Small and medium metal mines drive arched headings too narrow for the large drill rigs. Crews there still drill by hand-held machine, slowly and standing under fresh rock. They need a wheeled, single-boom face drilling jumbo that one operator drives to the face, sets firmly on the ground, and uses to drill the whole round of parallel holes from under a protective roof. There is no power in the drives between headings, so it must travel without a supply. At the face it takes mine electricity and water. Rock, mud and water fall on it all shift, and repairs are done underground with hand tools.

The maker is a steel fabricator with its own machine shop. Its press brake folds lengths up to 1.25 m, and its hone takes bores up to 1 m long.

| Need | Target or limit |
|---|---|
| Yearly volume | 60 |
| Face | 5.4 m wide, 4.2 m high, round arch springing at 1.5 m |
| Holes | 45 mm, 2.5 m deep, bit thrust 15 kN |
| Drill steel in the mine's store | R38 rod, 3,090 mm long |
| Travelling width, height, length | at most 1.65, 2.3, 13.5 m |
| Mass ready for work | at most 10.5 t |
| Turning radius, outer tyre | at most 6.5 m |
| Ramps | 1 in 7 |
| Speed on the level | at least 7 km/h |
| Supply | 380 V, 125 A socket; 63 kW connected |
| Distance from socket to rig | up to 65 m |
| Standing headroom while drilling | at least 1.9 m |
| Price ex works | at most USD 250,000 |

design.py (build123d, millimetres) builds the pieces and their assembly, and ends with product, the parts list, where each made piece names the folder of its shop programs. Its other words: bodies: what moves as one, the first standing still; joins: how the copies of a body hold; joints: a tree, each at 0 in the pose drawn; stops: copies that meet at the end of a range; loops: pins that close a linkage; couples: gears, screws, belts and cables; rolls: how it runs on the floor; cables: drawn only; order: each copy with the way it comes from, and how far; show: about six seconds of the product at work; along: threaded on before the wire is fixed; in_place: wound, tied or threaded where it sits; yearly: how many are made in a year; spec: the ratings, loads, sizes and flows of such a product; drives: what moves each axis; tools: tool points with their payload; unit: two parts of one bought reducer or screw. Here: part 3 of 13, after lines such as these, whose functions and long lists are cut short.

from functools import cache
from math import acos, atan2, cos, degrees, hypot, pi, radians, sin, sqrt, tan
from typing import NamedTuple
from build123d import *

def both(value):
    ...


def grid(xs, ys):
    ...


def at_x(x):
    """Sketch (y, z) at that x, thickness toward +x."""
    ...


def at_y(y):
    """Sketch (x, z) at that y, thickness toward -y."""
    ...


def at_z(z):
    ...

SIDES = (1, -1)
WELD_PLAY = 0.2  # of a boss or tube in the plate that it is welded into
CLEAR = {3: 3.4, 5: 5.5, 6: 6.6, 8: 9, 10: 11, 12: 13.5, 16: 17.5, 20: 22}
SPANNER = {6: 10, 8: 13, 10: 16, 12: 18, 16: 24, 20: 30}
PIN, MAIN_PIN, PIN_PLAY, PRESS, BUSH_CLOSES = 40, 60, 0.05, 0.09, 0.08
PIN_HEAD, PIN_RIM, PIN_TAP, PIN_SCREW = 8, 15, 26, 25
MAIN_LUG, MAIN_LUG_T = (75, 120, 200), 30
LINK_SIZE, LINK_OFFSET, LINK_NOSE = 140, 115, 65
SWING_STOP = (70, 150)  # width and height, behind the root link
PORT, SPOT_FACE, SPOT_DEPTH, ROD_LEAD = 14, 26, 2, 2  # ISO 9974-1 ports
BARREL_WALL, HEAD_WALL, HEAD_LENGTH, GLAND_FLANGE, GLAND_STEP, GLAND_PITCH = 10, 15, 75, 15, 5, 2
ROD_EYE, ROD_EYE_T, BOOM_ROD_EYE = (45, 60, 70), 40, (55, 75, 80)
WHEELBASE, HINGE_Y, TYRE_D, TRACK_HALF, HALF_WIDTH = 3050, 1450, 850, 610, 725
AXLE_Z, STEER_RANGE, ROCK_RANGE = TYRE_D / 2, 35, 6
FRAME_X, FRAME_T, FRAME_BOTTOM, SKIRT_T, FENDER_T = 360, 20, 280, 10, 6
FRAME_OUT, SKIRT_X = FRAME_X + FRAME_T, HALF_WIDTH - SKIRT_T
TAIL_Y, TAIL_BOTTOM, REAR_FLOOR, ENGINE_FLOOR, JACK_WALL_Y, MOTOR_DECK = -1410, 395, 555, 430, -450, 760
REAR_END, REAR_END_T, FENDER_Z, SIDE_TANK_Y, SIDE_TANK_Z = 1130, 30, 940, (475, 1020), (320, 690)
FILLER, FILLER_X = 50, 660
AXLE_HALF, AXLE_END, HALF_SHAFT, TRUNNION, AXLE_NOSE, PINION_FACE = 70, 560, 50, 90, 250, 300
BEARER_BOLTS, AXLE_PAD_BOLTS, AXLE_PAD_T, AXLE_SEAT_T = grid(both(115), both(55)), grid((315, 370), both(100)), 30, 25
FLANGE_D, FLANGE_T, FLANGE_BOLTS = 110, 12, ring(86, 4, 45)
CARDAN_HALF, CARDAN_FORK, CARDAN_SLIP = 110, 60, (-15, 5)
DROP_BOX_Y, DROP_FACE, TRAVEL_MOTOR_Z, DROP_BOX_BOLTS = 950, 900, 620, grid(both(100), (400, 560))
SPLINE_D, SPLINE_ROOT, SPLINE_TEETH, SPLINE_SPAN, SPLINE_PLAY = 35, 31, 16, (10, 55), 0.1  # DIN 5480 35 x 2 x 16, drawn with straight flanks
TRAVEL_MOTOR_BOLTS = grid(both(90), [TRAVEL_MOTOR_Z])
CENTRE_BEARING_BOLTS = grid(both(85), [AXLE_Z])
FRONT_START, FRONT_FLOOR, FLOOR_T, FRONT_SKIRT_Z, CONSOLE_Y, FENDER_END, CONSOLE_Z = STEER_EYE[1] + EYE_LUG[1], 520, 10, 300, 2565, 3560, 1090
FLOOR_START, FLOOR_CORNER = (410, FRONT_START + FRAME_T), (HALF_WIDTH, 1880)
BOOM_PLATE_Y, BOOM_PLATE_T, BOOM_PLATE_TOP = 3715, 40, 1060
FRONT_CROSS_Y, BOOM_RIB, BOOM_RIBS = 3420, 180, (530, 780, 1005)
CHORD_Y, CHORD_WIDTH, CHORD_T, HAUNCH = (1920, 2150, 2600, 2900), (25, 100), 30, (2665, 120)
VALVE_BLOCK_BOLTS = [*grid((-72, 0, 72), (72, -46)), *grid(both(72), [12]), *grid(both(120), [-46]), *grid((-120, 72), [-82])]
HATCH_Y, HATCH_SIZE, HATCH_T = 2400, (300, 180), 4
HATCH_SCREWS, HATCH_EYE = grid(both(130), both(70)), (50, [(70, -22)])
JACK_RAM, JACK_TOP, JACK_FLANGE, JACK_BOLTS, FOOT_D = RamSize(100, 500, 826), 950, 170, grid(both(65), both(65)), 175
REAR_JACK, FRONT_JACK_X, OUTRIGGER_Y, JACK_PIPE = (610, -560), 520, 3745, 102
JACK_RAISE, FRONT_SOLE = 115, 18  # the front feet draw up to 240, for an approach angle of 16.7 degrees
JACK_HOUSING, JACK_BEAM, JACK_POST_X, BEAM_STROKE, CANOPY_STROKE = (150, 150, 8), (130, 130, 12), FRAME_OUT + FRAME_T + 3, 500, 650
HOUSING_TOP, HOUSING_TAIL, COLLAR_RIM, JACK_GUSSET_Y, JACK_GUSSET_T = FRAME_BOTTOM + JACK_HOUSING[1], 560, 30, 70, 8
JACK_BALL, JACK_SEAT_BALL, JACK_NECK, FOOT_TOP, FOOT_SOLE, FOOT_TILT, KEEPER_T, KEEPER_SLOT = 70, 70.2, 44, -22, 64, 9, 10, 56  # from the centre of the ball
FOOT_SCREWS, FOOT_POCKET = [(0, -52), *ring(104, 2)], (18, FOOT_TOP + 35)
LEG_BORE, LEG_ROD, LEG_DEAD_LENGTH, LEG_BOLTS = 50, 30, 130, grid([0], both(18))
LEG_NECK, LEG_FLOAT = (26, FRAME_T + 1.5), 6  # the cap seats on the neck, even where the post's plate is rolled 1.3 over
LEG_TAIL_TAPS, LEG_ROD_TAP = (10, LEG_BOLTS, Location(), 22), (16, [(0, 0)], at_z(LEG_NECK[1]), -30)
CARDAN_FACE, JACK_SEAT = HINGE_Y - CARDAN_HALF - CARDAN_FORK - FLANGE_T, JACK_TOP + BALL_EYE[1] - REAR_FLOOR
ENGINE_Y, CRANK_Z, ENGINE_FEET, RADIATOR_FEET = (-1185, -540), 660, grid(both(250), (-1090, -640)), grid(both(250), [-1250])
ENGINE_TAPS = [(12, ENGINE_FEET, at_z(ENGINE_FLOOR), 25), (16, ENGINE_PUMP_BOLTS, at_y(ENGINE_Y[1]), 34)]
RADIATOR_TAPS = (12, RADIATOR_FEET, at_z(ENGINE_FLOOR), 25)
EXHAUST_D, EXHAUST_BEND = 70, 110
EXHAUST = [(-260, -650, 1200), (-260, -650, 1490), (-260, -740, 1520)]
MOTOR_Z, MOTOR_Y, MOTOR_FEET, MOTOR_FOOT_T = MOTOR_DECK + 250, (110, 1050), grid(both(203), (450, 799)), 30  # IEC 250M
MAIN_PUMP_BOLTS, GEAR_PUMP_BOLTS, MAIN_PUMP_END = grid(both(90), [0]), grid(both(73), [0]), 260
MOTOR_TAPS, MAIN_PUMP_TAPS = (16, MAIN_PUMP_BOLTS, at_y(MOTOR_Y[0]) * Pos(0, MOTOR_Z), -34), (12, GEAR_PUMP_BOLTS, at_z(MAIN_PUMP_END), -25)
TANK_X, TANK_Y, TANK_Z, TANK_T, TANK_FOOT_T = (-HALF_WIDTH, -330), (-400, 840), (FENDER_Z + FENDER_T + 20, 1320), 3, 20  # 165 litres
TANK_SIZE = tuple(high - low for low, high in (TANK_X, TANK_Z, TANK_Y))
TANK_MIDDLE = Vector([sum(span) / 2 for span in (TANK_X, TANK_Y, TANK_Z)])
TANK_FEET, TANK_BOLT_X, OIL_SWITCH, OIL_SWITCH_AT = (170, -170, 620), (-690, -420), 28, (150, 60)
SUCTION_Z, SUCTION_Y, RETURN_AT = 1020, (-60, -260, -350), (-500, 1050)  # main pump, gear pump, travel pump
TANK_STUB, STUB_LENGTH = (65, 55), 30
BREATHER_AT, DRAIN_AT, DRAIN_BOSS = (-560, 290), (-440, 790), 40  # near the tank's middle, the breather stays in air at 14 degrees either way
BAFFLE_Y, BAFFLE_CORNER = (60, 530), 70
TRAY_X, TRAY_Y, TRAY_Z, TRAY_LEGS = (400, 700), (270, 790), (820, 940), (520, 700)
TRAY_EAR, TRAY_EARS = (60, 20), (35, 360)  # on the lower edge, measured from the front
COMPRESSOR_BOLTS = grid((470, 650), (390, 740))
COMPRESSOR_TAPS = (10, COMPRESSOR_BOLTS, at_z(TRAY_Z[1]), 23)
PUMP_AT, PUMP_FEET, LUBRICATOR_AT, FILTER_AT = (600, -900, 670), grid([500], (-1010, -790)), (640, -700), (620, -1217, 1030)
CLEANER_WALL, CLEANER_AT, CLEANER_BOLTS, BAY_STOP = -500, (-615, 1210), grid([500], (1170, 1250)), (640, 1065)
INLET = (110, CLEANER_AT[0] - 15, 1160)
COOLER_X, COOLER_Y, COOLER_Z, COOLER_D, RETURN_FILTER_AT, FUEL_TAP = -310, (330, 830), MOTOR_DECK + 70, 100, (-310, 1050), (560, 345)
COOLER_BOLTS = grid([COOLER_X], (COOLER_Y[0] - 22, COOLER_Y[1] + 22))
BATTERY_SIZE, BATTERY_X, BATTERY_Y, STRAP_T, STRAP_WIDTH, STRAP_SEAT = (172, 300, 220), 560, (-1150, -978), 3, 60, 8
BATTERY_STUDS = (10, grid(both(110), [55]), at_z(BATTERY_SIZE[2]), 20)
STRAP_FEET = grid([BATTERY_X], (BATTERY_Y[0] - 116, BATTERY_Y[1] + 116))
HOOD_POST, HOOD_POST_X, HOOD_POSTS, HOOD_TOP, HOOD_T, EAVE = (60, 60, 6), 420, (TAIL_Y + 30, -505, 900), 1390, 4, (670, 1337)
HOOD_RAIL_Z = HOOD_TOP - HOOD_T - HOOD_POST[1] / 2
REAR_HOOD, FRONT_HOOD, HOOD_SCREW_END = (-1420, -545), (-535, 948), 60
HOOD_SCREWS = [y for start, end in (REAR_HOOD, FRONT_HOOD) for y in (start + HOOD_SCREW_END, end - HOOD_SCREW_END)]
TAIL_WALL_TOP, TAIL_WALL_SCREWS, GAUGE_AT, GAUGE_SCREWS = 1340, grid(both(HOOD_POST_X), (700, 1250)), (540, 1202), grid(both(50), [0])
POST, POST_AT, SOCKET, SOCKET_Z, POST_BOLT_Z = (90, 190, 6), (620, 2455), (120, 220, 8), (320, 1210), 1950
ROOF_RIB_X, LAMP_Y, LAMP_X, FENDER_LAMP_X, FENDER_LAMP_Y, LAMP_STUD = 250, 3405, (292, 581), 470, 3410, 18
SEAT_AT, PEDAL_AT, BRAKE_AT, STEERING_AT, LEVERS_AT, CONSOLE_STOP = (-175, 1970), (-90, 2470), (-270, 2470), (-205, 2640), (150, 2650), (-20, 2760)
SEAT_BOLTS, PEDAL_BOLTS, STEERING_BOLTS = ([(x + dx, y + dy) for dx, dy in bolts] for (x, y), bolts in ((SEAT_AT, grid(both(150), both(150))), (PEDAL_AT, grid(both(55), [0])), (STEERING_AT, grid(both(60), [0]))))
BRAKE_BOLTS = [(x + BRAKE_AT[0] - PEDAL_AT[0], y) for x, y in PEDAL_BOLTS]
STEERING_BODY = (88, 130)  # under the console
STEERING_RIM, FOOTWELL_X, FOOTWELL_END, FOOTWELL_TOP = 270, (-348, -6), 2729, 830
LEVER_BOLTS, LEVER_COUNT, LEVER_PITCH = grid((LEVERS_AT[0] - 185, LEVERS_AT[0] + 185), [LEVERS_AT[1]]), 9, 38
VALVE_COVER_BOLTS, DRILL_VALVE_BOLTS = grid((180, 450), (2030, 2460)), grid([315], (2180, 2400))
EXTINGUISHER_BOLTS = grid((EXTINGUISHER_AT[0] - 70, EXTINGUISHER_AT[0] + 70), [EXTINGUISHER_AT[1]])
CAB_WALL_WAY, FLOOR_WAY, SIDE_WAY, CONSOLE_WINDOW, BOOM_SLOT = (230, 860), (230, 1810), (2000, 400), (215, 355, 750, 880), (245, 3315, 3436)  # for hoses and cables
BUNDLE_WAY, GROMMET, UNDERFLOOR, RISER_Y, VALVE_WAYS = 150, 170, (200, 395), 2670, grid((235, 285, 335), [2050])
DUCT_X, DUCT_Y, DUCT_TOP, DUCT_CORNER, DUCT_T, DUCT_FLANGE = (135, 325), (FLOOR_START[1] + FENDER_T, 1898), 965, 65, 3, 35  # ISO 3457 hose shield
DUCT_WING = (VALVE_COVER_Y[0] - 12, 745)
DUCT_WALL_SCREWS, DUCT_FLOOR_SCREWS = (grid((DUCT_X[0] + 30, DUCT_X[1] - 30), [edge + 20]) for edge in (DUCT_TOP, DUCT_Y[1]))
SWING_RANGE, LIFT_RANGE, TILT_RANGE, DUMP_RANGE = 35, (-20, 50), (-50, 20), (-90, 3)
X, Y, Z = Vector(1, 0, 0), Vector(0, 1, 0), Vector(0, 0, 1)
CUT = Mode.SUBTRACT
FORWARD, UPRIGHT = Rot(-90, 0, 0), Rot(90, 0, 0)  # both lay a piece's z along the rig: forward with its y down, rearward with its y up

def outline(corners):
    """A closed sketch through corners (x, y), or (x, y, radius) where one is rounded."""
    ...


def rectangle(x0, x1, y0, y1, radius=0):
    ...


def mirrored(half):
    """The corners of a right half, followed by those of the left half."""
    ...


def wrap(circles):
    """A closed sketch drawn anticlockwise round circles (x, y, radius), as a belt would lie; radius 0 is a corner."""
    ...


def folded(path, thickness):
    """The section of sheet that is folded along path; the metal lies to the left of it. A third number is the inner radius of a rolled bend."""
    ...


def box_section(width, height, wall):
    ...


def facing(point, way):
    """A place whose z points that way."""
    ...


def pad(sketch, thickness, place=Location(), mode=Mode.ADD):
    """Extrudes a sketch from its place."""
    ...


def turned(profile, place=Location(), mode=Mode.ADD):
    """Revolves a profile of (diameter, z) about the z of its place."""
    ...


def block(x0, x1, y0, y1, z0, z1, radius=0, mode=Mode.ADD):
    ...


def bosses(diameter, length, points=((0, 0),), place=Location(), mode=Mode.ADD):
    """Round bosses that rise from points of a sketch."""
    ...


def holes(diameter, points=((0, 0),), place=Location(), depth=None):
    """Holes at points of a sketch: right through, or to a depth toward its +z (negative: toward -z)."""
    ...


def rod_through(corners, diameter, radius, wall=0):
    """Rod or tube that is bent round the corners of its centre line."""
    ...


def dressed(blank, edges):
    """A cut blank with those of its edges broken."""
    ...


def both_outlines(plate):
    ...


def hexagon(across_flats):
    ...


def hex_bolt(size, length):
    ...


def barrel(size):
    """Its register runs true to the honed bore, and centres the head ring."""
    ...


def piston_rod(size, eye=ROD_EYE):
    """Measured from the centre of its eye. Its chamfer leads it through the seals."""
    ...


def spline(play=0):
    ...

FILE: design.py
@cache
def make_travel_motor():
    with BuildPart() as part:
        pad(wrap([(-90, 0, 22), (0, -78, 0), (90, 0, 22), (0, 78, 0)]), 20, at_z(-20))
        turned([(0, -20), (140, -20), (140, -170), (0, -170)])
        block(-80, 80, -65, 65, -240, -170, 12)
        holes(CLEAR[16], [(x, 0) for x, _ in TRAVEL_MOTOR_BOLTS], depth=-20)
        holes(35.1, depth=-150)
        holes(100.2, place=at_z(-59.9), depth=-90.2)
    return part.part


@cache
def make_travel_motor_shaft():
    with BuildPart() as part:
        start, end = SPLINE_SPAN
        turned([(0, -150), (100, -150), (100, -60), (SPLINE_D, -60), (SPLINE_D, start), (0, start)])
        pad(spline(), end - start, at_z(start))
    return part.part


@cache
def propeller_shaft(length, rear_holes, journal=0):
    """A cardan shaft with two universal joints and a slip spline, after a journal for a bearing. They run straight, and are drawn as one"""
    with BuildPart() as part:
        end = length - FLANGE_T
        first, last = FLANGE_T + journal + CARDAN_FORK, end - CARDAN_FORK
        start, stop = first + CARDAN_FORK, last - CARDAN_FORK
        bosses(FLANGE_D, FLANGE_T, place=at_z(end))
        bosses(FLANGE_D, FLANGE_T)
        bosses(HALF_SHAFT, FLANGE_T + journal + 5)
        turned([(0, start), (68, start), (68, start + 110), (48, start + 110), (48, start + 140), (60, start + 150), (60, stop), (0, stop)])
        for centre, turn in ((first, 0), (last, 90)):
            joint = at_z(centre) * Rot(0, 0, turn)
            add([joint * Rot(180, 0, 0) * cardan_fork(), joint * Rot(0, 0, 90) * cardan_fork()])
            for arm in (at_x(-45), at_y(45)):
                bosses(26, 90, place=joint * arm)
        holes(rear_holes, FLANGE_BOLTS, depth=FLANGE_T)
        holes(CLEAR[10], FLANGE_BOLTS, at_z(end), FLANGE_T)
    return part.part


def make_rear_shaft():
    return propeller_shaft(DROP_FACE - PINION_FACE, CLEAR[10])


def make_front_shaft():
    return propeller_shaft(WHEELBASE - PINION_FACE - 2 * HINGE_Y + CARDAN_FACE, 10, 110)


@cache
def make_centre_bearing():
    with BuildPart() as part:
        pad(wrap([(-85, 0, 20), (0, -70, 0), (85, 0, 20), (0, 70, 0)]), 14)
        bosses(100, 34)
        holes(HALF_SHAFT + 0.06)
        holes(CLEAR[12], [(x, 0) for x, _ in CENTRE_BEARING_BOLTS])
    return part.part


@cache
def cardan_fork():
    """Its pin lies along x, and its stem toward +z."""
    with BuildPart() as part:
        pad(outline([(-18, -18, 15), (18, -18, 15), (18, CARDAN_FORK), (-18, CARDAN_FORK)]), 94, at_x(-47))
        block(-35, 35, -20, 20, -20, CARDAN_FORK - 15, mode=CUT)
        holes(24.06, place=at_x(0))
    return part.part


@cache
def make_cardan_yoke():
    with BuildPart() as part:
        add(cardan_fork())
        bosses(FLANGE_D, FLANGE_T, place=at_z(CARDAN_FORK))
        holes(CLEAR[10], FLANGE_BOLTS)
    return part.part


@cache
def make_cardan_cross():
    with BuildPart() as part:
        for arm in (at_x(0), at_y(0)):
            turned([(0, -46), (24, -46), (24, -34.9), (30, -34.9), (30, -26), (20, -20), (20, 20), (30, 26), (30, 34.9), (24, 34.9), (24, 46), (0, 46)], arm)
        Box(32, 32, 32)
    return part.part


@cache
def make_cardan_sleeve():
    with BuildPart() as part:
        mouth = 2 * CARDAN_HALF - CARDAN_FORK + CARDAN_SLIP[0]
        add(cardan_fork())
        bosses(60, mouth - CARDAN_FORK, place=at_z(CARDAN_FORK))
        block(-15.05, 15.05, -15.05, 15.05, CARDAN_FORK + 5, mouth, mode=CUT)
        block(-18, 18, -18, 18, CARDAN_FORK + 5, CARDAN_FORK + 35 + CARDAN_SLIP[1], mode=CUT)
    return part.part


@cache
def make_cardan_stub():
    with BuildPart() as part:
        collar = 2 * CARDAN_HALF - CARDAN_FORK - 35
        add(cardan_fork())
        block(-15, 15, -15, 15, CARDAN_FORK, collar)
        block(-17.5, 17.5, -17.5, 17.5, collar, collar + 10)
    return part.part


# ---------------------------------------------------------------- Front frame


@cache
def make_front_bulkhead():
    with BuildPart() as part:
        pad(rectangle(-FLOOR_START[0], FLOOR_START[0], FRAME_BOTTOM, MOTOR_DECK - 15, 10), FRAME_T)
        holes(FLANGE_D + 6, [(0, AXLE_Z)])
        holes(12, CENTRE_BEARING_BOLTS)
    return part.part


@cache
def make_front_side():
    with BuildPart() as part:
        seat, end, housing = AXLE_Z + AXLE_HALF + AXLE_SEAT_T, BOOM_PLATE_Y - BOOM_PLATE_T, OUTRIGGER_Y - JACK_HOUSING[0]
        notch = [(WHEELBASE - 140, FRAME_BOTTOM), (WHEELBASE - 140, seat), (WHEELBASE + 140, seat), (WHEELBASE + 140, FRAME_BOTTOM)]
        top = [(end, 1020), (2800, 1020), (HAUNCH[0], FRONT_FLOOR - FLOOR_T, HAUNCH[1]), (FLOOR_START[1], FRONT_FLOOR - FLOOR_T)]
        pad(outline([(FLOOR_START[1], FRAME_BOTTOM), *notch, (housing, FRAME_BOTTOM), (housing, HOUSING_TOP), (end, HOUSING_TOP), *top]), FRAME_T)
        holes(110, [SIDE_WAY])
    return part.part


@cache
def make_frame_chord():
    """Above and below on each side, it carries the boom's overhang under the floor and past the haunch, at 60 MPa."""
    with BuildPart() as part:
        (start, near, far, end), (tip, edge) = CHORD_Y, (FRAME_OUT + width for width in CHORD_WIDTH)
        pad(outline([(FRAME_OUT, start), (tip, start), (edge, near, 200), (edge, far, 200), (tip, end), (FRAME_OUT, end)]), CHORD_T, at_z(-CHORD_T / 2))
        holes(CHORD_T, VALVE_COVER_BOLTS[-1:])  # room for the tip of a floor bolt
    return part.part


@cache
def make_axle_seat():
    with BuildPart() as part:
        pad(rectangle(290, 395, -140, 140, 5), AXLE_SEAT_T)
        holes(16, AXLE_PAD_BOLTS)
    return part.part


@cache
def make_boom_plate():
    with BuildPart() as part:
        pad(outline(mirrored([(FRAME_OUT, HOUSING_TOP), (FRAME_OUT, BOOM_PLATE_TOP, 20)])), BOOM_PLATE_T)
    return part.part


@cache
def make_swing_stop():
    """Stands on the boom plate. The back of the root link lands flat on one of its flanks at each end of the swing."""
    with BuildPart() as part:
        (width, height), slope = SWING_STOP, radians(SWING_RANGE)
        ridge = MAIN_LUG[1] - LINK_SIZE / 2 / cos(slope)
        pad(outline(mirrored([(width / 2, 0), (width / 2, ridge - width / 2 * tan(slope)), (0, ridge)])), height, at_z(-height / 2))
    return part.part


@cache
def make_boom_plate_rib():
    with BuildPart() as part:
        pad(rectangle(-FRAME_X, FRAME_X, BOOM_PLATE_Y - BOOM_PLATE_T - BOOM_RIB, BOOM_PLATE_Y - BOOM_PLATE_T), FRAME_T)
    return part.part


@cache
def make_hinge_gusset():
    """Leads the pull of the upper hinge down into the side of the frame."""
    with BuildPart() as part:
        y = FLOOR_START[1] + FENDER_T
        pad(outline([(y, FRONT_FLOOR), (y + 300, FRONT_FLOOR), (y + 300, FRONT_FLOOR + 15), (y + 20, MOTOR_DECK - 15), (y, MOTOR_DECK - 15)]), FRAME_T)
    return part.part


@cache
def make_front_floor():
    with BuildPart() as part:
        near, far, end = POST_AT[0] - SOCKET[0] / 2, POST_AT[0] + SOCKET[0] / 2, CONSOLE_Y + FENDER_T
        start = POST_AT[1] - SOCKET[1] / 2
        pad(outline(mirrored([FLOOR_START, FLOOR_CORNER, (HALF_WIDTH, CONSOLE_Y), (far, CONSOLE_Y), (far, start), (near, start), (near, CONSOLE_Y), (FRAME_OUT, CONSOLE_Y), (FRAME_OUT, end)])), FLOOR_T)
        holes(10, [*SEAT_BOLTS, *VALVE_COVER_BOLTS, *EXTINGUISHER_BOLTS, *PEDAL_BOLTS, *BRAKE_BOLTS])
        holes(6, DUCT_FLOOR_SCREWS)
        holes(BUNDLE_WAY, [FLOOR_WAY])
        holes(40, [*VALVE_WAYS, PEDAL_AT, BRAKE_AT])
        holes(30, DRILL_VALVE_BOLTS)
    return part.part


@cache
def front_skirt():
    """The right one as drawn; the left one is turned over."""
    with BuildPart() as part:
        height = FRONT_FLOOR - FLOOR_T - FRONT_SKIRT_Z
        pad(folded([FLOOR_START, FLOOR_CORNER, (HALF_WIDTH, CONSOLE_Y + 35)], SKIRT_T), height, at_z(-height / 2))
        holes(8, HATCH_SCREWS, at_x(HALF_WIDTH) * Pos(HATCH_Y, 0), -SKIRT_T)
        pad(rectangle(-105, 105, -50, 50, 20), SKIRT_T, at_x(SKIRT_X) * Pos(HATCH_Y, 0), CUT)
    return part.part


def hem_edges(skirt, end):
    """Both faces of the edge that hangs free; the other one is welded under the floor."""
    return [edge for edge in skirt.faces().sort_by(Axis.Z)[end].edges() if abs(edge.length - SKIRT_T) > 0.01]


@cache
def right_front_skirt_blank():
    with BuildPart() as part:
        add(front_skirt())
        holes(CLEAR[8], VALVE_BLOCK_BOLTS, SKIRT_CHAMFER, -SKIRT_T)
    return part.part


@cache
def make_right_front_skirt():
    return dressed(right_front_skirt_blank(), lambda skirt: hem_edges(skirt, 0))


@cache
def make_left_front_skirt():
    return dressed(front_skirt(), lambda skirt: hem_edges(skirt, -1))


@cache
def make_hatch():
    with BuildPart() as part:
        pad(rectangle(-HATCH_SIZE[0] / 2, HATCH_SIZE[0] / 2, -HATCH_SIZE[1] / 2, HATCH_SIZE[1] / 2, 10), HATCH_T)
        holes(CLEAR[8], HATCH_SCREWS)
        holes(*HATCH_EYE)
    return part.part


@cache
def make_tramming_valve_block():
    with BuildPart() as part:
        block(-140, 140, -95, 90, -90, 0, 4)
        bosses(45, 60, grid((-90, 0, 90), [30]), at_z(-150))
        holes(8, VALVE_BLOCK_BOLTS, depth=-25)
    return part.part


def console_path(front):
    return [(CONSOLE_Y, FRONT_FLOOR), (CONSOLE_Y, CONSOLE_Z), *front][::-1]


@cache
def make_front_fender():
    with BuildPart() as part:
        width = HALF_WIDTH - FENDER_T - FRAME_OUT
        pad(folded(console_path([(FENDER_END - 110, CONSOLE_Z), (FENDER_END, CONSOLE_Z - 110), (FENDER_END, 640)]), FENDER_T), width, at_z(-width / 2))
        holes(CLEAR[10], grid([FENDER_LAMP_Y], both(width / 2 + FRAME_OUT - FENDER_LAMP_X)), at_y(CONSOLE_Z), FENDER_T)
    return part.part


@cache
def make_mudguard():
    with BuildPart() as part:
        pad(rectangle(FRAME_OUT, HALF_WIDTH - FENDER_T, 332, 640), FENDER_T, at_z(-FENDER_T / 2))
    return part.part


@cache
def front_fender_side_blank():
    with BuildPart() as part:
        arch = [(CONSOLE_Y + 35, FRONT_FLOOR - FLOOR_T), (CONSOLE_Y + 35, 640), (WHEELBASE - 210, 889, 30), (WHEELBASE + 210, 889, 30), (FENDER_END - 40, 626), (FENDER_END - 40, 332)]
        pad(outline([(CONSOLE_Y, FRONT_FLOOR - FLOOR_T), *arch, (FENDER_END, 332), (FENDER_END, CONSOLE_Z - 110, 15), (FENDER_END - 110, CONSOLE_Z, 15), (CONSOLE_Y, CONSOLE_Z, 15)]), FENDER_T)
    return part.part


@cache
def make_front_fender_side():
    return dressed(front_fender_side_blank(), both_outlines)


@cache
def make_console():
    with BuildPart() as part:
        pad(folded(console_path([(FENDER_END - 110, CONSOLE_Z), (BOOM_PLATE_Y - BOOM_PLATE_T - 2, BOOM_PLATE_TOP - 10)]), FENDER_T), 2 * FRAME_OUT, at_z(-FRAME_OUT))
        holes(CLEAR[10], [(y, x) for x, y in LEVER_BOLTS + STEERING_BOLTS], at_y(CONSOLE_Z), FENDER_T)
        holes(10, [CONSOLE_STOP[::-1]], at_y(CONSOLE_Z), FENDER_T)
        (half, near, far), (x, y), (left, right, low, high) = BOOM_SLOT, LEVERS_AT, CONSOLE_WINDOW
        for opening in (rectangle(near, far, -half, half, 15), rectangle(y - 35, y + 35, x - 168, x + 168, 10)):
            pad(opening, FENDER_T, at_y(CONSOLE_Z), CUT)
        holes(STEERING_BODY[0] + 4, [STEERING_AT[::-1]], at_y(CONSOLE_Z), FENDER_T)
        pad(rectangle(low, high, left, right, 25), FENDER_T, at_x(CONSOLE_Y), CUT)
        pad(rectangle(FRONT_FLOOR - 50, FOOTWELL_TOP, *FOOTWELL_X, 25), FENDER_T, at_x(CONSOLE_Y), CUT)
    return part.part


@cache
def make_cab_wall():
    with BuildPart() as part:
        x, y = FLOOR_START[0] - 5, FLOOR_START[1]
        pad(folded([(-x, y + 90), (-x, y), (x, y), (x, y + 90)], FENDER_T), 1130 - FRONT_FLOOR, at_z(FRONT_FLOOR))
        holes(GROMMET, [CAB_WALL_WAY], at_y(y), -FENDER_T)
        holes(6, DUCT_WALL_SCREWS, at_y(y), -FENDER_T)
    return part.part


@cache
def make_footwell():
    """Room for the toes: 340 from the heel of a pedal. It shuts the console's hoses off from the driver."""
    with BuildPart() as part:
        start = CONSOLE_Y + FENDER_T
        pad(folded([(start, FOOTWELL_TOP), (FOOTWELL_END, FOOTWELL_TOP), (FOOTWELL_END, FRONT_FLOOR), (start, FRONT_FLOOR)], FENDER_T), FOOTWELL_X[1] - FOOTWELL_X[0])
    return part.part


@cache
def make_footwell_side():
    with BuildPart() as part:
        pad(rectangle(CONSOLE_Y + FENDER_T, FOOTWELL_END + FENDER_T, FRONT_FLOOR - FENDER_T, FOOTWELL_TOP + FENDER_T), FENDER_T)
    return part.part


@cache
def make_hose_grommet():
    with BuildPart() as part:
        turned([(BUNDLE_WAY, -12, 8), (GROMMET + 30, -12, 3), (GROMMET + 30, 0), (GROMMET - 0.2, 0), (GROMMET - 0.2, 18), (BUNDLE_WAY, 18, 6)])
    return part.part


def duct_path():
    (wall, face), top = DUCT_Y, DUCT_TOP
    return [(face, FRONT_FLOOR), (face, top - DUCT_CORNER), (face - DUCT_CORNER, top), (wall, top)]


@cache
def make_hose_duct():
    """Covers the hoses from the cab wall to the floor, under which they pass the driver."""
    with BuildPart() as part:
        (wall, face), left, (_, *bends, _) = DUCT_Y, DUCT_X[0] + DUCT_T, duct_path()
        path = [(face + DUCT_FLANGE, FRONT_FLOOR + DUCT_T), (face, FRONT_FLOOR + DUCT_T), *bends, (wall + DUCT_T, DUCT_TOP), (wall + DUCT_T, DUCT_TOP + DUCT_FLANGE)]
        pad(folded(path, DUCT_T), DUCT_X[1] - DUCT_T - left)
        holes(CLEAR[6], [(y, x - left) for x, y in DUCT_FLOOR_SCREWS], at_y(FRONT_FLOOR + DUCT_T), DUCT_T)
        holes(CLEAR[6], [(z, x - left) for x, z in DUCT_WALL_SCREWS], at_x(wall), DUCT_T)
    return part.part


@cache
def make_hose_duct_side():
    """Its wing screens the open back of the valve cover from the seat."""
    with BuildPart() as part:
        (face, floor), *upper = duct_path()
        pad(outline([(DUCT_WING[0], floor), (*DUCT_WING, 15), (face, DUCT_WING[1]), *upper, (DUCT_Y[0], floor)]), DUCT_T)
    return part.part


# ---------------------------------------------------------------- Jacks


def make_jack_barrel():
    return barrel(JACK_RAM)


def make_jack_rod():
    return piston_rod(JACK_RAM)


@cache
def make_jack_flange():
    with BuildPart() as part:
        pad(rectangle(-JACK_FLANGE / 2, JACK_FLANGE / 2, -JACK_FLANGE / 2, JACK_FLANGE / 2, 18), FRAME_T)
        holes(JACK_RAM.bore + 2 * BARREL_WALL + WELD_PLAY)
        holes(CLEAR[16], JACK_BOLTS)
    return part.part

@cache
def make_jack_ball():
    with BuildPart() as part:
        Sphere(JACK_BALL / 2)
        bosses(JACK_NECK, ROD_EYE[1], place=at_z(-ROD_EYE[1]))
        block(-JACK_BALL, JACK_BALL, -JACK_BALL, JACK_BALL, JACK_BALL / 2 - 2, JACK_BALL, mode=CUT)
    return part.part


@cache
def jack_foot(flare):
    """It rocks on the ball, and so lies flat on rough ground. With it off, the jack lifts out of its mount."""
    with BuildPart() as part:
        turned([(0, FOOT_TOP), (128, FOOT_TOP), (130, FOOT_TOP + 1), (130, flare - 10), (FOOT_D, flare), (FOOT_D, FOOT_SOLE - 3), (FOOT_D - 6, FOOT_SOLE), (0, FOOT_SOLE)])
        holes(JACK_SEAT_BALL, depth=FOOT_TOP)
        Sphere(JACK_SEAT_BALL / 2, mode=CUT)
        holes(25)  # drain
        holes(CLEAR[10], FOOT_SCREWS)
        holes(FOOT_POCKET[0], FOOT_SCREWS, at_z(FOOT_POCKET[1]), FOOT_SOLE)
    return part.part


def make_jack_foot():
    return jack_foot(0)


def make_front_jack_foot():
    """Only its sole is wide, and stays under the other beam's housing."""
    return jack_foot(FOOT_SOLE - FRONT_SOLE)


@cache
def make_foot_keeper():
    """Slides in over the neck of the ball."""
    with BuildPart() as part:
        bosses(136, KEEPER_T, place=at_z(FOOT_TOP - KEEPER_T))
        holes(KEEPER_SLOT)
        block(-KEEPER_SLOT / 2, KEEPER_SLOT / 2, 0, FOOT_D, FOOT_TOP - KEEPER_T, FOOT_TOP, mode=CUT)
        holes(10, FOOT_SCREWS)
    return part.part


@cache
def make_holding_valve():
    with BuildPart() as part:
        bosses(PORT, 11, place=at_z(-11))
        bosses(22, 4)
        block(-22, 22, -20, 100, 4, 40, 3)
    return part.part


@cache
def make_jack_housing():
    with BuildPart() as part:
        pad(box_section(*JACK_HOUSING), FRAME_OUT + HOUSING_TAIL, at_z(-HOUSING_TAIL))
    return part.part


@cache
def make_housing_collar():
    """Guides one beam at the mouth of its housing, and ties that mouth to the other housing and to the frame."""
    with BuildPart() as part:
        (size, _, wall), z = JACK_HOUSING, HOUSING_TOP - JACK_HOUSING[1] / 2
        beam, housing = JACK_BEAM[0] / 2 + 0.5, (size + WELD_PLAY) / 2
        pad(rectangle(-size / 2 - COLLAR_RIM, 1.5 * size + COLLAR_RIM, FRAME_BOTTOM - COLLAR_RIM, HOUSING_TOP + 2 * COLLAR_RIM, 25), FRAME_T)
        pad(rectangle(-beam, beam, z - beam, z + beam, 2 * JACK_BEAM[2]), FRAME_T, mode=CUT)
        pad(rectangle(size - housing, size + housing, z - housing, z + housing, 2 * wall), FRAME_T, mode=CUT)
    return part.part


@cache
def make_housing_end():
    with BuildPart() as part:
        half = JACK_HOUSING[0] / 2 - 3
        pad(rectangle(-half, half, -half, half, 14), FRAME_T)
        holes(CLEAR[10], LEG_BOLTS)
        holes(24, grid(both(45), [0]))  # way for the hoses
    return part.part


@cache
def make_jack_beam():
    with BuildPart() as part:
        pad(box_section(*JACK_BEAM), JACK_POST_X + HOUSING_TAIL - 10, at_z(10 - HOUSING_TAIL))
    return part.part


@cache
def make_jack_post():
    with BuildPart() as part:
        half = JACK_HOUSING[0] / 2 - 1
        pad(outline(mirrored([(half, FRAME_BOTTOM, 10), (half, HOUSING_TOP + 5), (100, HOUSING_TOP + 25), (100, REAR_FLOOR - FRAME_T)])), FRAME_T)
        holes(LEG_NECK[0] + 2 * LEG_FLOAT, [(0, HOUSING_TOP - JACK_HOUSING[1] / 2)])
    return part.part


@cache
def make_jack_shelf():
    with BuildPart() as part:
        pad(rectangle(JACK_POST_X - FRONT_JACK_X, JACK_FLANGE / 2 + 5, -100, 100, 10), FRAME_T)
        holes(JACK_RAM.bore + 2 * HEAD_WALL + 4)
        holes(16, JACK_BOLTS)
    return part.part


@cache
def make_jack_gusset():
    with BuildPart() as part:
        x, z = JACK_POST_X + FRAME_T, REAR_FLOOR - FRAME_T
        pad(outline([(x, z - 215), (x + 15, z - 215), (x + 150, z - 15), (x + 150, z), (x, z)]), JACK_GUSSET_T)
        holes(24, [(FRONT_JACK_X - JACK_BOLTS[0][0], z)])  # clears the tip of the jack's bolt
    return part.part


@cache
def leg_barrel(stroke, rod=LEG_ROD):
    with BuildPart() as part:
        add(plain_barrel(LEG_BORE, rod, stroke, stroke + LEG_DEAD_LENGTH))
        holes(*LEG_TAIL_TAPS)
    return part.part


def make_beam_cylinder():
    return leg_barrel(BEAM_STROKE)


@cache
def make_beam_cylinder_rod():
    """Its neck floats in the jack post, so that a beam that cocks under load does not bend it."""
    with BuildPart() as part:
        add(plain_rod(LEG_BORE, LEG_ROD, BEAM_STROKE, JACK_POST_X + HOUSING_TAIL - BEAM_STROKE - LEG_DEAD_LENGTH))
        bosses(PIN + PIN_RIM, 10, place=at_z(-10))
        bosses(*LEG_NECK)
        holes(*LEG_ROD_TAP)
    return part.part


# ---------------------------------------------------------------- Power bay


@cache
def make_engine():
    with BuildPart() as part:
        rear, front = ENGINE_Y[0] + 70, ENGINE_Y[1] - 90
        pad(outline(mirrored([(110, ENGINE_FLOOR + 25, 20), (125, 570), (170, 590), (170, 760), (115, 840), (115, 1080), (85, 1085), (85, 1150, 25)])), front - rear, at_y(front))
        bosses(440, 90, [(0, CRANK_Z)], at_y(ENGINE_Y[1]))  # flywheel housing
        bosses(150, 45, [(0, CRANK_Z), (0, 950)], at_y(rear))  # crank and fan pulleys
        bosses(440, 25, [(0, 950)], at_y(rear - 45))  # fan
        bosses(130, 170, [(-170, 950), (215, 700)], at_y(rear + 200))  # alternator and oil filter
        bosses(110, 220, [(-200, 700)], at_y(front))  # starter
        block(100, 230, -1020, -760, 780, 940, 15)  # injection pump
        bosses(180, 430, [(EXHAUST[0][0] + 10, 1110)], at_y(EXHAUST[0][1] + 60))  # silencer
        block(-200, -100, -950, -800, 1030, 1100, 15)  # manifold
        bosses(EXHAUST_D + 10, 100, [EXHAUST[0][:2]], at_z(EXHAUST[0][2] - 50))
        bosses(60, INLET[2] - 1050, [INLET[:2]], at_z(1050))  # inlet
        for x, y in ENGINE_FEET:
            bosses(90, 165, [(x, y)], at_z(ENGINE_FLOOR))
            block(*sorted((x, x / 2)), y - 35, y + 35, 560, 620)
        holes(EXHAUST_D, [EXHAUST[0][:2]], at_z(EXHAUST[0][2]), 50)
        for taps in ENGINE_TAPS:
            holes(*taps)
    return part.part


@cache
def make_radiator():
    with BuildPart() as part:
        block(-310, 310, ENGINE_Y[0] - 115, ENGINE_Y[0] - 15, 620, 1250, 10)
        bosses(50, 190, RADIATOR_FEET, at_z(ENGINE_FLOOR))
        bosses(60, 30, RADIATOR_FEET[:1], at_z(1250))
        holes(*RADIATOR_TAPS)
    return part.part


@cache
def make_exhaust_pipe():
    with BuildPart() as part:
        rod_through(EXHAUST, EXHAUST_D, EXHAUST_BEND, 3)
    return part.part


@cache
def pump(bolts, clear, body, length):
    """A pump on an SAE two-bolt flange, along z from its face."""
    with BuildPart() as part:
        (x, _), _ = bolts
        pad(wrap([(-x, 0, 20), (0, -0.85 * x, 0), (x, 0, 20), (0, 0.85 * x, 0)]), 20)
        turned([(0, 20), (1.4 * x, 20), (1.4 * x, 0.36 * length), (0, 0.36 * length)])
        block(-body / 2, body / 2, -body / 2, body / 2, 0.36 * length, length, 20)
        holes(clear, bolts, depth=20)
    return part.part


def make_travel_pump():
    return pump(tuple(MAIN_PUMP_BOLTS), CLEAR[16], 150, 220)


@cache
def make_main_pump():
    with BuildPart() as part:
        add(pump(tuple(MAIN_PUMP_BOLTS), CLEAR[16], 180, MAIN_PUMP_END))
        holes(*MAIN_PUMP_TAPS)
    return part.part


def make_gear_pump():
    return pump(tuple(GEAR_PUMP_BOLTS), CLEAR[12], 110, 160)


@cache
def make_pump_motor():
    with BuildPart() as part:
        rear, front = MOTOR_Y
        along = at_z(MOTOR_Z) * FORWARD
        turned([(0, rear), (260, rear), (400, rear + 150), (470, rear + 150), (470, rear + 180), (430, rear + 180), (430, front - 170), (480, front - 170), (480, front, 40), (0, front)], along)
        for k in range(-5, 6):
            pad(rectangle(-4, 4, -240, -210), 540, along * Rot(0, 0, 20 * k) * at_z(rear + 200))  # fins
        for side in SIDES:
            block(*sorted((side * 60, side * 240)), 400, 850, MOTOR_DECK, MOTOR_DECK + MOTOR_FOOT_T, 10)
            block(*sorted((side * 60, side * 150)), 400, 850, MOTOR_DECK, MOTOR_Z - 140)
        block(-100, 100, 330, 560, MOTOR_Z + 180, MOTOR_Z + 320, 15)  # terminal box
        holes(24, MOTOR_FEET, at_z(MOTOR_DECK), MOTOR_FOOT_T)
        holes(*MOTOR_TAPS)
    return part.part


def make_motor_bolt():
    return hex_bolt(20, 50)


@cache
def tank_half():
    with BuildPart() as part:
        x, z, length = (size / 2 for size in TANK_SIZE)
        pad(folded([(x, TANK_T - z), (x, z), (TANK_T - x, z)], TANK_T), 2 * length - 2 * TANK_T, at_z(TANK_T - length))
    return part.part


@cache
def make_oil_tank_shell():
    """The top with the filler, and the inner wall with an outlet for each pump."""
    with BuildPart() as part:
        add(tank_half())
        holes(FILLER, [(BREATHER_AT[0] - TANK_MIDDLE.X, TANK_MIDDLE.Y - BREATHER_AT[1])], at_y(TANK_SIZE[1] / 2), TANK_T)
        holes(TANK_STUB[0] + WELD_PLAY, [(SUCTION_Z - TANK_MIDDLE.Z, TANK_MIDDLE.Y - y) for y in SUCTION_Y], at_x(TANK_SIZE[0] / 2), -TANK_T)
    return part.part


@cache
def make_oil_tank_floor():
    """The floor with the drain, and the outer wall."""
    with BuildPart() as part:
        add(tank_half())
        holes(DRAIN_BOSS + WELD_PLAY, [(TANK_MIDDLE.X - DRAIN_AT[0], TANK_MIDDLE.Y - DRAIN_AT[1])], at_y(TANK_SIZE[1] / 2), TANK_T)
    return part.part


@cache
def make_tank_stub():
    """Welded into the wall; a hose is clamped behind its bead."""
    with BuildPart() as part:
        outer, bore = TANK_STUB
        neck = outer - 3
        turned([(bore, -TANK_T), (outer, -TANK_T), (outer, 6), (neck, 6), (neck, STUB_LENGTH - 8), (outer, STUB_LENGTH - 8), (outer, STUB_LENGTH - 5), (neck, STUB_LENGTH), (bore, STUB_LENGTH)])
    return part.part


@cache
def make_drain_boss():
    """Drawn as one with its screwed plug"""
    with BuildPart() as part:
        turned([(0, -TANK_T), (DRAIN_BOSS, -TANK_T), (DRAIN_BOSS, 0), (DRAIN_BOSS + 10, 0), (DRAIN_BOSS + 10, 14), (28, 14), (28, 18), (0, 18)])
        pad(hexagon(19), 26)
    return part.part


@cache
def make_tank_leg():
    """Carries the front of the oil tank, from the side of the frame and the fuel tank's top."""
    with BuildPart() as part:
        y, top, width = TANK_FEET[2], FENDER_Z + FENDER_T, HALF_WIDTH - FRAME_OUT - 10
        pad(folded([(y + 35, top), (y - 45, top), (y - 45, SIDE_TANK_Z[1])], FENDER_T), width, at_z(-FRAME_OUT - width))
        holes(CLEAR[12], [(y, x) for x in TANK_BOLT_X], at_y(top), FENDER_T)
    return part.part


@cache
def make_oil_tank_end():
    with BuildPart() as part:
        x, z, _ = (size / 2 for size in TANK_SIZE)
        pad(rectangle(-x, x, -z, z, 6), TANK_T, at_z(-TANK_T / 2))
        holes(OIL_SWITCH, [OIL_SWITCH_AT])
        holes(TANK_STUB[0] + WELD_PLAY, [(RETURN_AT[0] - TANK_MIDDLE.X, RETURN_AT[1] - TANK_MIDDLE.Z)])  # return oil in front, leak oil behind
    return part.part


@cache
def make_oil_tank_baffle():
    """Stills the oil. Its open corners pass air above, and let the tank drain."""
    with BuildPart() as part:
        x, z, _ = (size / 2 - TANK_T for size in TANK_SIZE)
        pad(outline(mirrored([(x - BAFFLE_CORNER, -z), (x, BAFFLE_CORNER - z), (x, z - BAFFLE_CORNER), (x - BAFFLE_CORNER, z)])), TANK_T)
        holes(150, [(0, -50)])
    return part.part


@cache
def make_oil_switch():
    with BuildPart() as part:
        turned([(0, -60), (12, -60), (12, -10), (OIL_SWITCH - 2, -10), (OIL_SWITCH + 0.04, -6), (OIL_SWITCH + 0.04, 0), (36, 0), (36, 10), (22, 10), (22, 30), (0, 30)])
    return part.part


@cache
def make_oil_tank_foot():
    with BuildPart() as part:
        pad(rectangle(TANK_X[0] + 10, -FRAME_OUT - 10, -25, 25, 5), TANK_FOOT_T)
        holes(12, grid(TANK_BOLT_X, [0]))
    return part.part


@cache
def make_compressor_tray():
    with BuildPart() as part:
        (near, far), (low, high), length = TRAY_X, TRAY_Z, TRAY_Y[1] - TRAY_Y[0]
        pad(folded([(far, low), (far, high), (near, high)], FENDER_T), length)
        for end, slope in ((0, 30), (length, -95)):
            pad(outline([(high - 25, end), (low, end), (low, end + slope)]), FENDER_T, at_x(far - FENDER_T), CUT)
        for start in TRAY_EARS:
            end, tip = start + TRAY_EAR[0], low - TRAY_EAR[1]
            pad(outline([(low, start), (tip, start, 12), (tip, end, 12), (low, end)]), FENDER_T, at_x(far - FENDER_T))
        holes(CLEAR[10], [(x, TRAY_Y[1] - y) for x, y in COMPRESSOR_BOLTS], at_y(high), FENDER_T)
    return part.part


@cache
def make_tray_leg():
    with BuildPart() as part:
        near, far, floor, top = TRAY_X[0] + 60, TRAY_X[1] - FENDER_T, SIDE_TANK_Z[1], TRAY_Z[1] - FENDER_T
        pad(outline([(near, floor), (near + 40, floor), (near + 40, floor + 110, 30), (far - 110, floor + 110, 30), (far - 110, floor), (far - 70, floor), (far - 70, TRAY_Z[0], 20), (far, TRAY_Z[0] + 20), (far, top - 12), (far - 12, top), (near, top)]), 8)
    return part.part


@cache
def make_compressor():
    with BuildPart() as part:
        floor, x = TRAY_Z[1], 560
        block(455, 670, 365, 765, floor, floor + 25, 10)
        turned([(0, 250), (150, 250), (190, 280), (190, 520), (0, 520)], facing((x, 0, floor + 115), Y))  # motor
        pad(rectangle(x - 95, x + 95, floor + 25, floor + 215, 45), 220, at_y(740))  # crankcase
        turned([(0, 0), (90, 0), *[(d, 12 * k + z) for k in range(1, 7) for d, z in ((90, 0), (140, 0), (140, 5), (90, 5))], (90, 90), (120, 90), (120, 125, 8), (0, 125)], Pos(x, 620, floor + 210))
        bosses(95, 70, [(700, floor + 295)], at_x(x + 65))  # intake filter
        block(x, x + 80, 640, 715, floor + 300, floor + 325)
        bosses(130, 30, [(630, floor + 120)], at_x(x + 95))
        holes(*COMPRESSOR_TAPS)
    return part.part


@cache
def make_water_pump():
    with BuildPart() as part:
        _, y, z = PUMP_AT
        block(465, 535, y - 130, y + 130, REAR_FLOOR, REAR_FLOOR + 15, 8)
        block(465, 535, y - 60, y + 60, REAR_FLOOR, z)
        turned([(0, 395), (170, 395), (170, 570), (120, 580), (120, 610), (190, 610), (190, 670), (150, 690), (0, 690)], facing((0, y, z), X))
        bosses(30, 150, [(640, y)], at_z(z))
        bosses(30, 330, [(640, z + 150)], at_y(y + 150))
        bosses(30, 130, [(640, y - 165)], at_z(z + 20))
        bosses(110, 90, [(y - 165, z - 10)], at_x(590))  # strainer
        holes(CLEAR[10], PUMP_FEET)
    return part.part


def make_foot_bolt():
    return hex_bolt(10, 30)


@cache
def studded(profile, stud, length):
    """A round unit that screws in by a stud of its own."""
    with BuildPart() as part:
        turned([(0, -length), (stud, -length), (stud, 0), *profile])
    return part.part


def make_lubricator():
    return studded(((64, 0), (64, 25), (54, 30), (54, 140), (62, 140), (62, 170), (20, 175), (0, 175)), 10, 15)


def make_fuel_filter():
    return studded(((100, 0), (100, 40), (90, 45), (90, 170), (70, 200), (0, 200)), 10, 10)


def make_stop_button():
    return studded(((68, 0), (68, 45), (24, 45), (24, 58), (44, 58), (44, 66), (30, 72), (0, 72)), 10, 10)


@cache
def make_filter_bracket():
    with BuildPart() as part:
        x, y, _ = FILTER_AT
        edge, post = HOOD_POST_X + HOOD_POST[0] / 2, HOOD_POSTS[0]
        pad(wrap([(edge, post + 22, 0), (edge, post - 22, 0), (edge + 60, post - 22, 0), (x, y, 45)]), 10)
        holes(10, [(x, y)])
    return part.part


@cache
def make_cleaner_bracket():
    with BuildPart() as part:
        edge = HOOD_POST_X + HOOD_POST[0] / 2
        pad(outline([(edge, 1020), (690, 1020, 15), (690, 1110, 15), (560, 1140), (560, 1300, 15), (edge, 1300)]), FENDER_T)
        holes(CLEAR[8], CLEANER_BOLTS)
        holes(10, [BAY_STOP])
    return part.part


@cache
def make_oil_cooler():
    with BuildPart() as part:
        start, end = COOLER_Y
        bosses(COOLER_D, end - start, [(COOLER_X, COOLER_Z)], at_y(end))
        for y, way in zip(COOLER_Y, SIDES):
            block(COOLER_X - 35, COOLER_X + 35, *sorted((y, y + way * 20)), MOTOR_DECK, COOLER_Z)
            block(COOLER_X - 35, COOLER_X + 35, *sorted((y + way * 20, y - way * 40)), MOTOR_DECK, MOTOR_DECK + 15)
            bosses(40, 65, [(COOLER_X, y + way * 60)], at_z(COOLER_Z))  # oil ports; the water's are in the ends
        holes(CLEAR[10], COOLER_BOLTS)
    return part.part


def make_return_filter():
    return studded(((110, 0), (110, 60), (100, 65), (100, 230), (80, 245), (0, 245)), 16, 20)


@cache
def make_battery_fuse():
    with BuildPart() as part:
        block(-22, 22, -22, 22, 0, 45, 5)
        bosses(30, 15, place=at_z(45))
        holes(10, depth=22)
    return part.part


@cache
def make_earth_stud():
    with BuildPart() as part:
        bosses(16, 4)
        pad(hexagon(SPANNER[8]), 18)
        bosses(8, 25)
    return part.part


@cache
def make_air_cleaner():
    with BuildPart() as part:
        y, z = CLEANER_AT
        turned([(0, 230), (165, 230), (165, 500), (180, 500), (180, 560, 12), (0, 560)], facing((0, y - 15, z), X))
        block(470, 530, y, CLEANER_WALL, z - 60, z + 60, 5)
        bosses(60, 160, [(INLET[1], z)], at_x(INLET[0] - 35))  # elbow to the engine
        bosses(56, z - INLET[2], [INLET[:2]], at_z(INLET[2]))
        holes(8, CLEANER_BOLTS, at_y(CLEANER_WALL), 20)
    return part.part


@cache
def make_battery():
    with BuildPart() as part:
        width, length, height = BATTERY_SIZE
        block(-length / 2, length / 2, -width / 2, width / 2, 0, height, 8)
        groove = [(-width / 2, height), (-width / 2, height - STRAP_SEAT - 6), (6 - width / 2, height - STRAP_SEAT), (width / 2 - 6, height - STRAP_SEAT), (width / 2, height - STRAP_SEAT - 6), (width / 2, height)]
        pad(outline(groove), STRAP_WIDTH + 0.4, at_x(-STRAP_WIDTH / 2 - 0.2), CUT)
        size, points, top, proud = BATTERY_STUDS
        bosses(size, proud, points, top)
    return part.part


@cache
def make_battery_strap():
    with BuildPart() as part:
        rear, front, top = BATTERY_Y[0] - BATTERY_SIZE[0] / 2 - 0.2, BATTERY_Y[1] + BATTERY_SIZE[0] / 2 + 0.2, BATTERY_SIZE[2] - STRAP_SEAT
        pad(folded([(rear - 45, 0), (rear, 0), (rear, top), (front, top), (front, 0), (front + 45, 0)], STRAP_T), STRAP_WIDTH, at_z(-STRAP_WIDTH / 2))
        holes(CLEAR[10], [(y, 0) for _, y in STRAP_FEET], at_y(0), -STRAP_T)
    return part.part


# ---------------------------------------------------------------- Hood


@cache
def hood_post(floor):
    with BuildPart() as part:
        pad(box_section(*HOOD_POST), HOOD_RAIL_Z - HOOD_POST[1] / 2 - floor, at_z(floor))
    return part.part


@cache
def make_hood_post():
    with BuildPart() as part:
        add(hood_post(REAR_FLOOR))
        holes(6, [(0, z) for x, z in TAIL_WALL_SCREWS if x > 0], at_y(0), HOOD_POST[1])
    return part.part


def make_short_hood_post():
    return hood_post(SIDE_TANK_Z[1])


@cache
def make_hood_rail():
    with BuildPart() as part:
        pad(box_section(*HOOD_POST), FRONT_HOOD[1] - 10 - TAIL_Y, at_z(TAIL_Y))
        holes(6, grid([0], HOOD_SCREWS), at_y(0), HOOD_POST[1])
    return part.part


@cache
def hood(length, screws):
    """Along z from its front edge."""
    with BuildPart() as part:
        x, z = EAVE
        pad(folded([(HALF_WIDTH, z), (x, HOOD_TOP), (-x, HOOD_TOP), (-HALF_WIDTH, z)], HOOD_T), length)
        holes(CLEAR[6], grid(both(HOOD_POST_X), screws), at_y(0))
    return part.part


def hood_edges(cover, ends=(0,)):
    """Both faces of its eaves, and of the ends that stay open."""
    eaves = [face for face in cover.faces().filter_by(GeomType.PLANE) if abs(face.center().X) > HALF_WIDTH - HOOD_T and face.center().Y < EAVE[1]]
    fronts = [cover.faces().sort_by(Axis.Z)[end] for end in ends]
    return [edge for face in eaves + fronts for edge in face.edges() if abs(edge.length - HOOD_T) > 0.01]


@cache
def rear_hood_blank():
    with BuildPart() as part:
        length = REAR_HOOD[1] - REAR_HOOD[0]
        add(hood(length, (HOOD_SCREW_END, length - HOOD_SCREW_END)))
        holes(EXHAUST_D + 20, [(EXHAUST[0][0], REAR_HOOD[1] - EXHAUST[0][1])], at_y(0))
    return part.part


@cache
def make_rear_hood():
    return dressed(rear_hood_blank(), lambda cover: hood_edges(cover, (0, -1)))


def front_hood_half_blank():
    """Two are welded together, since the whole is longer than the brake"""
    return hood((FRONT_HOOD[1] - FRONT_HOOD[0]) / 2, (HOOD_SCREW_END,))


@cache
def make_front_hood_half():
    return dressed(front_hood_half_blank(), hood_edges)


@cache
def filler_hood_half_blank():
    """The other half, open over the filler of the oil tank"""
    with BuildPart() as part:
        add(front_hood_half_blank())
        holes(130, [(BREATHER_AT[0], FRONT_HOOD[1] - BREATHER_AT[1])], at_y(0))
    return part.part
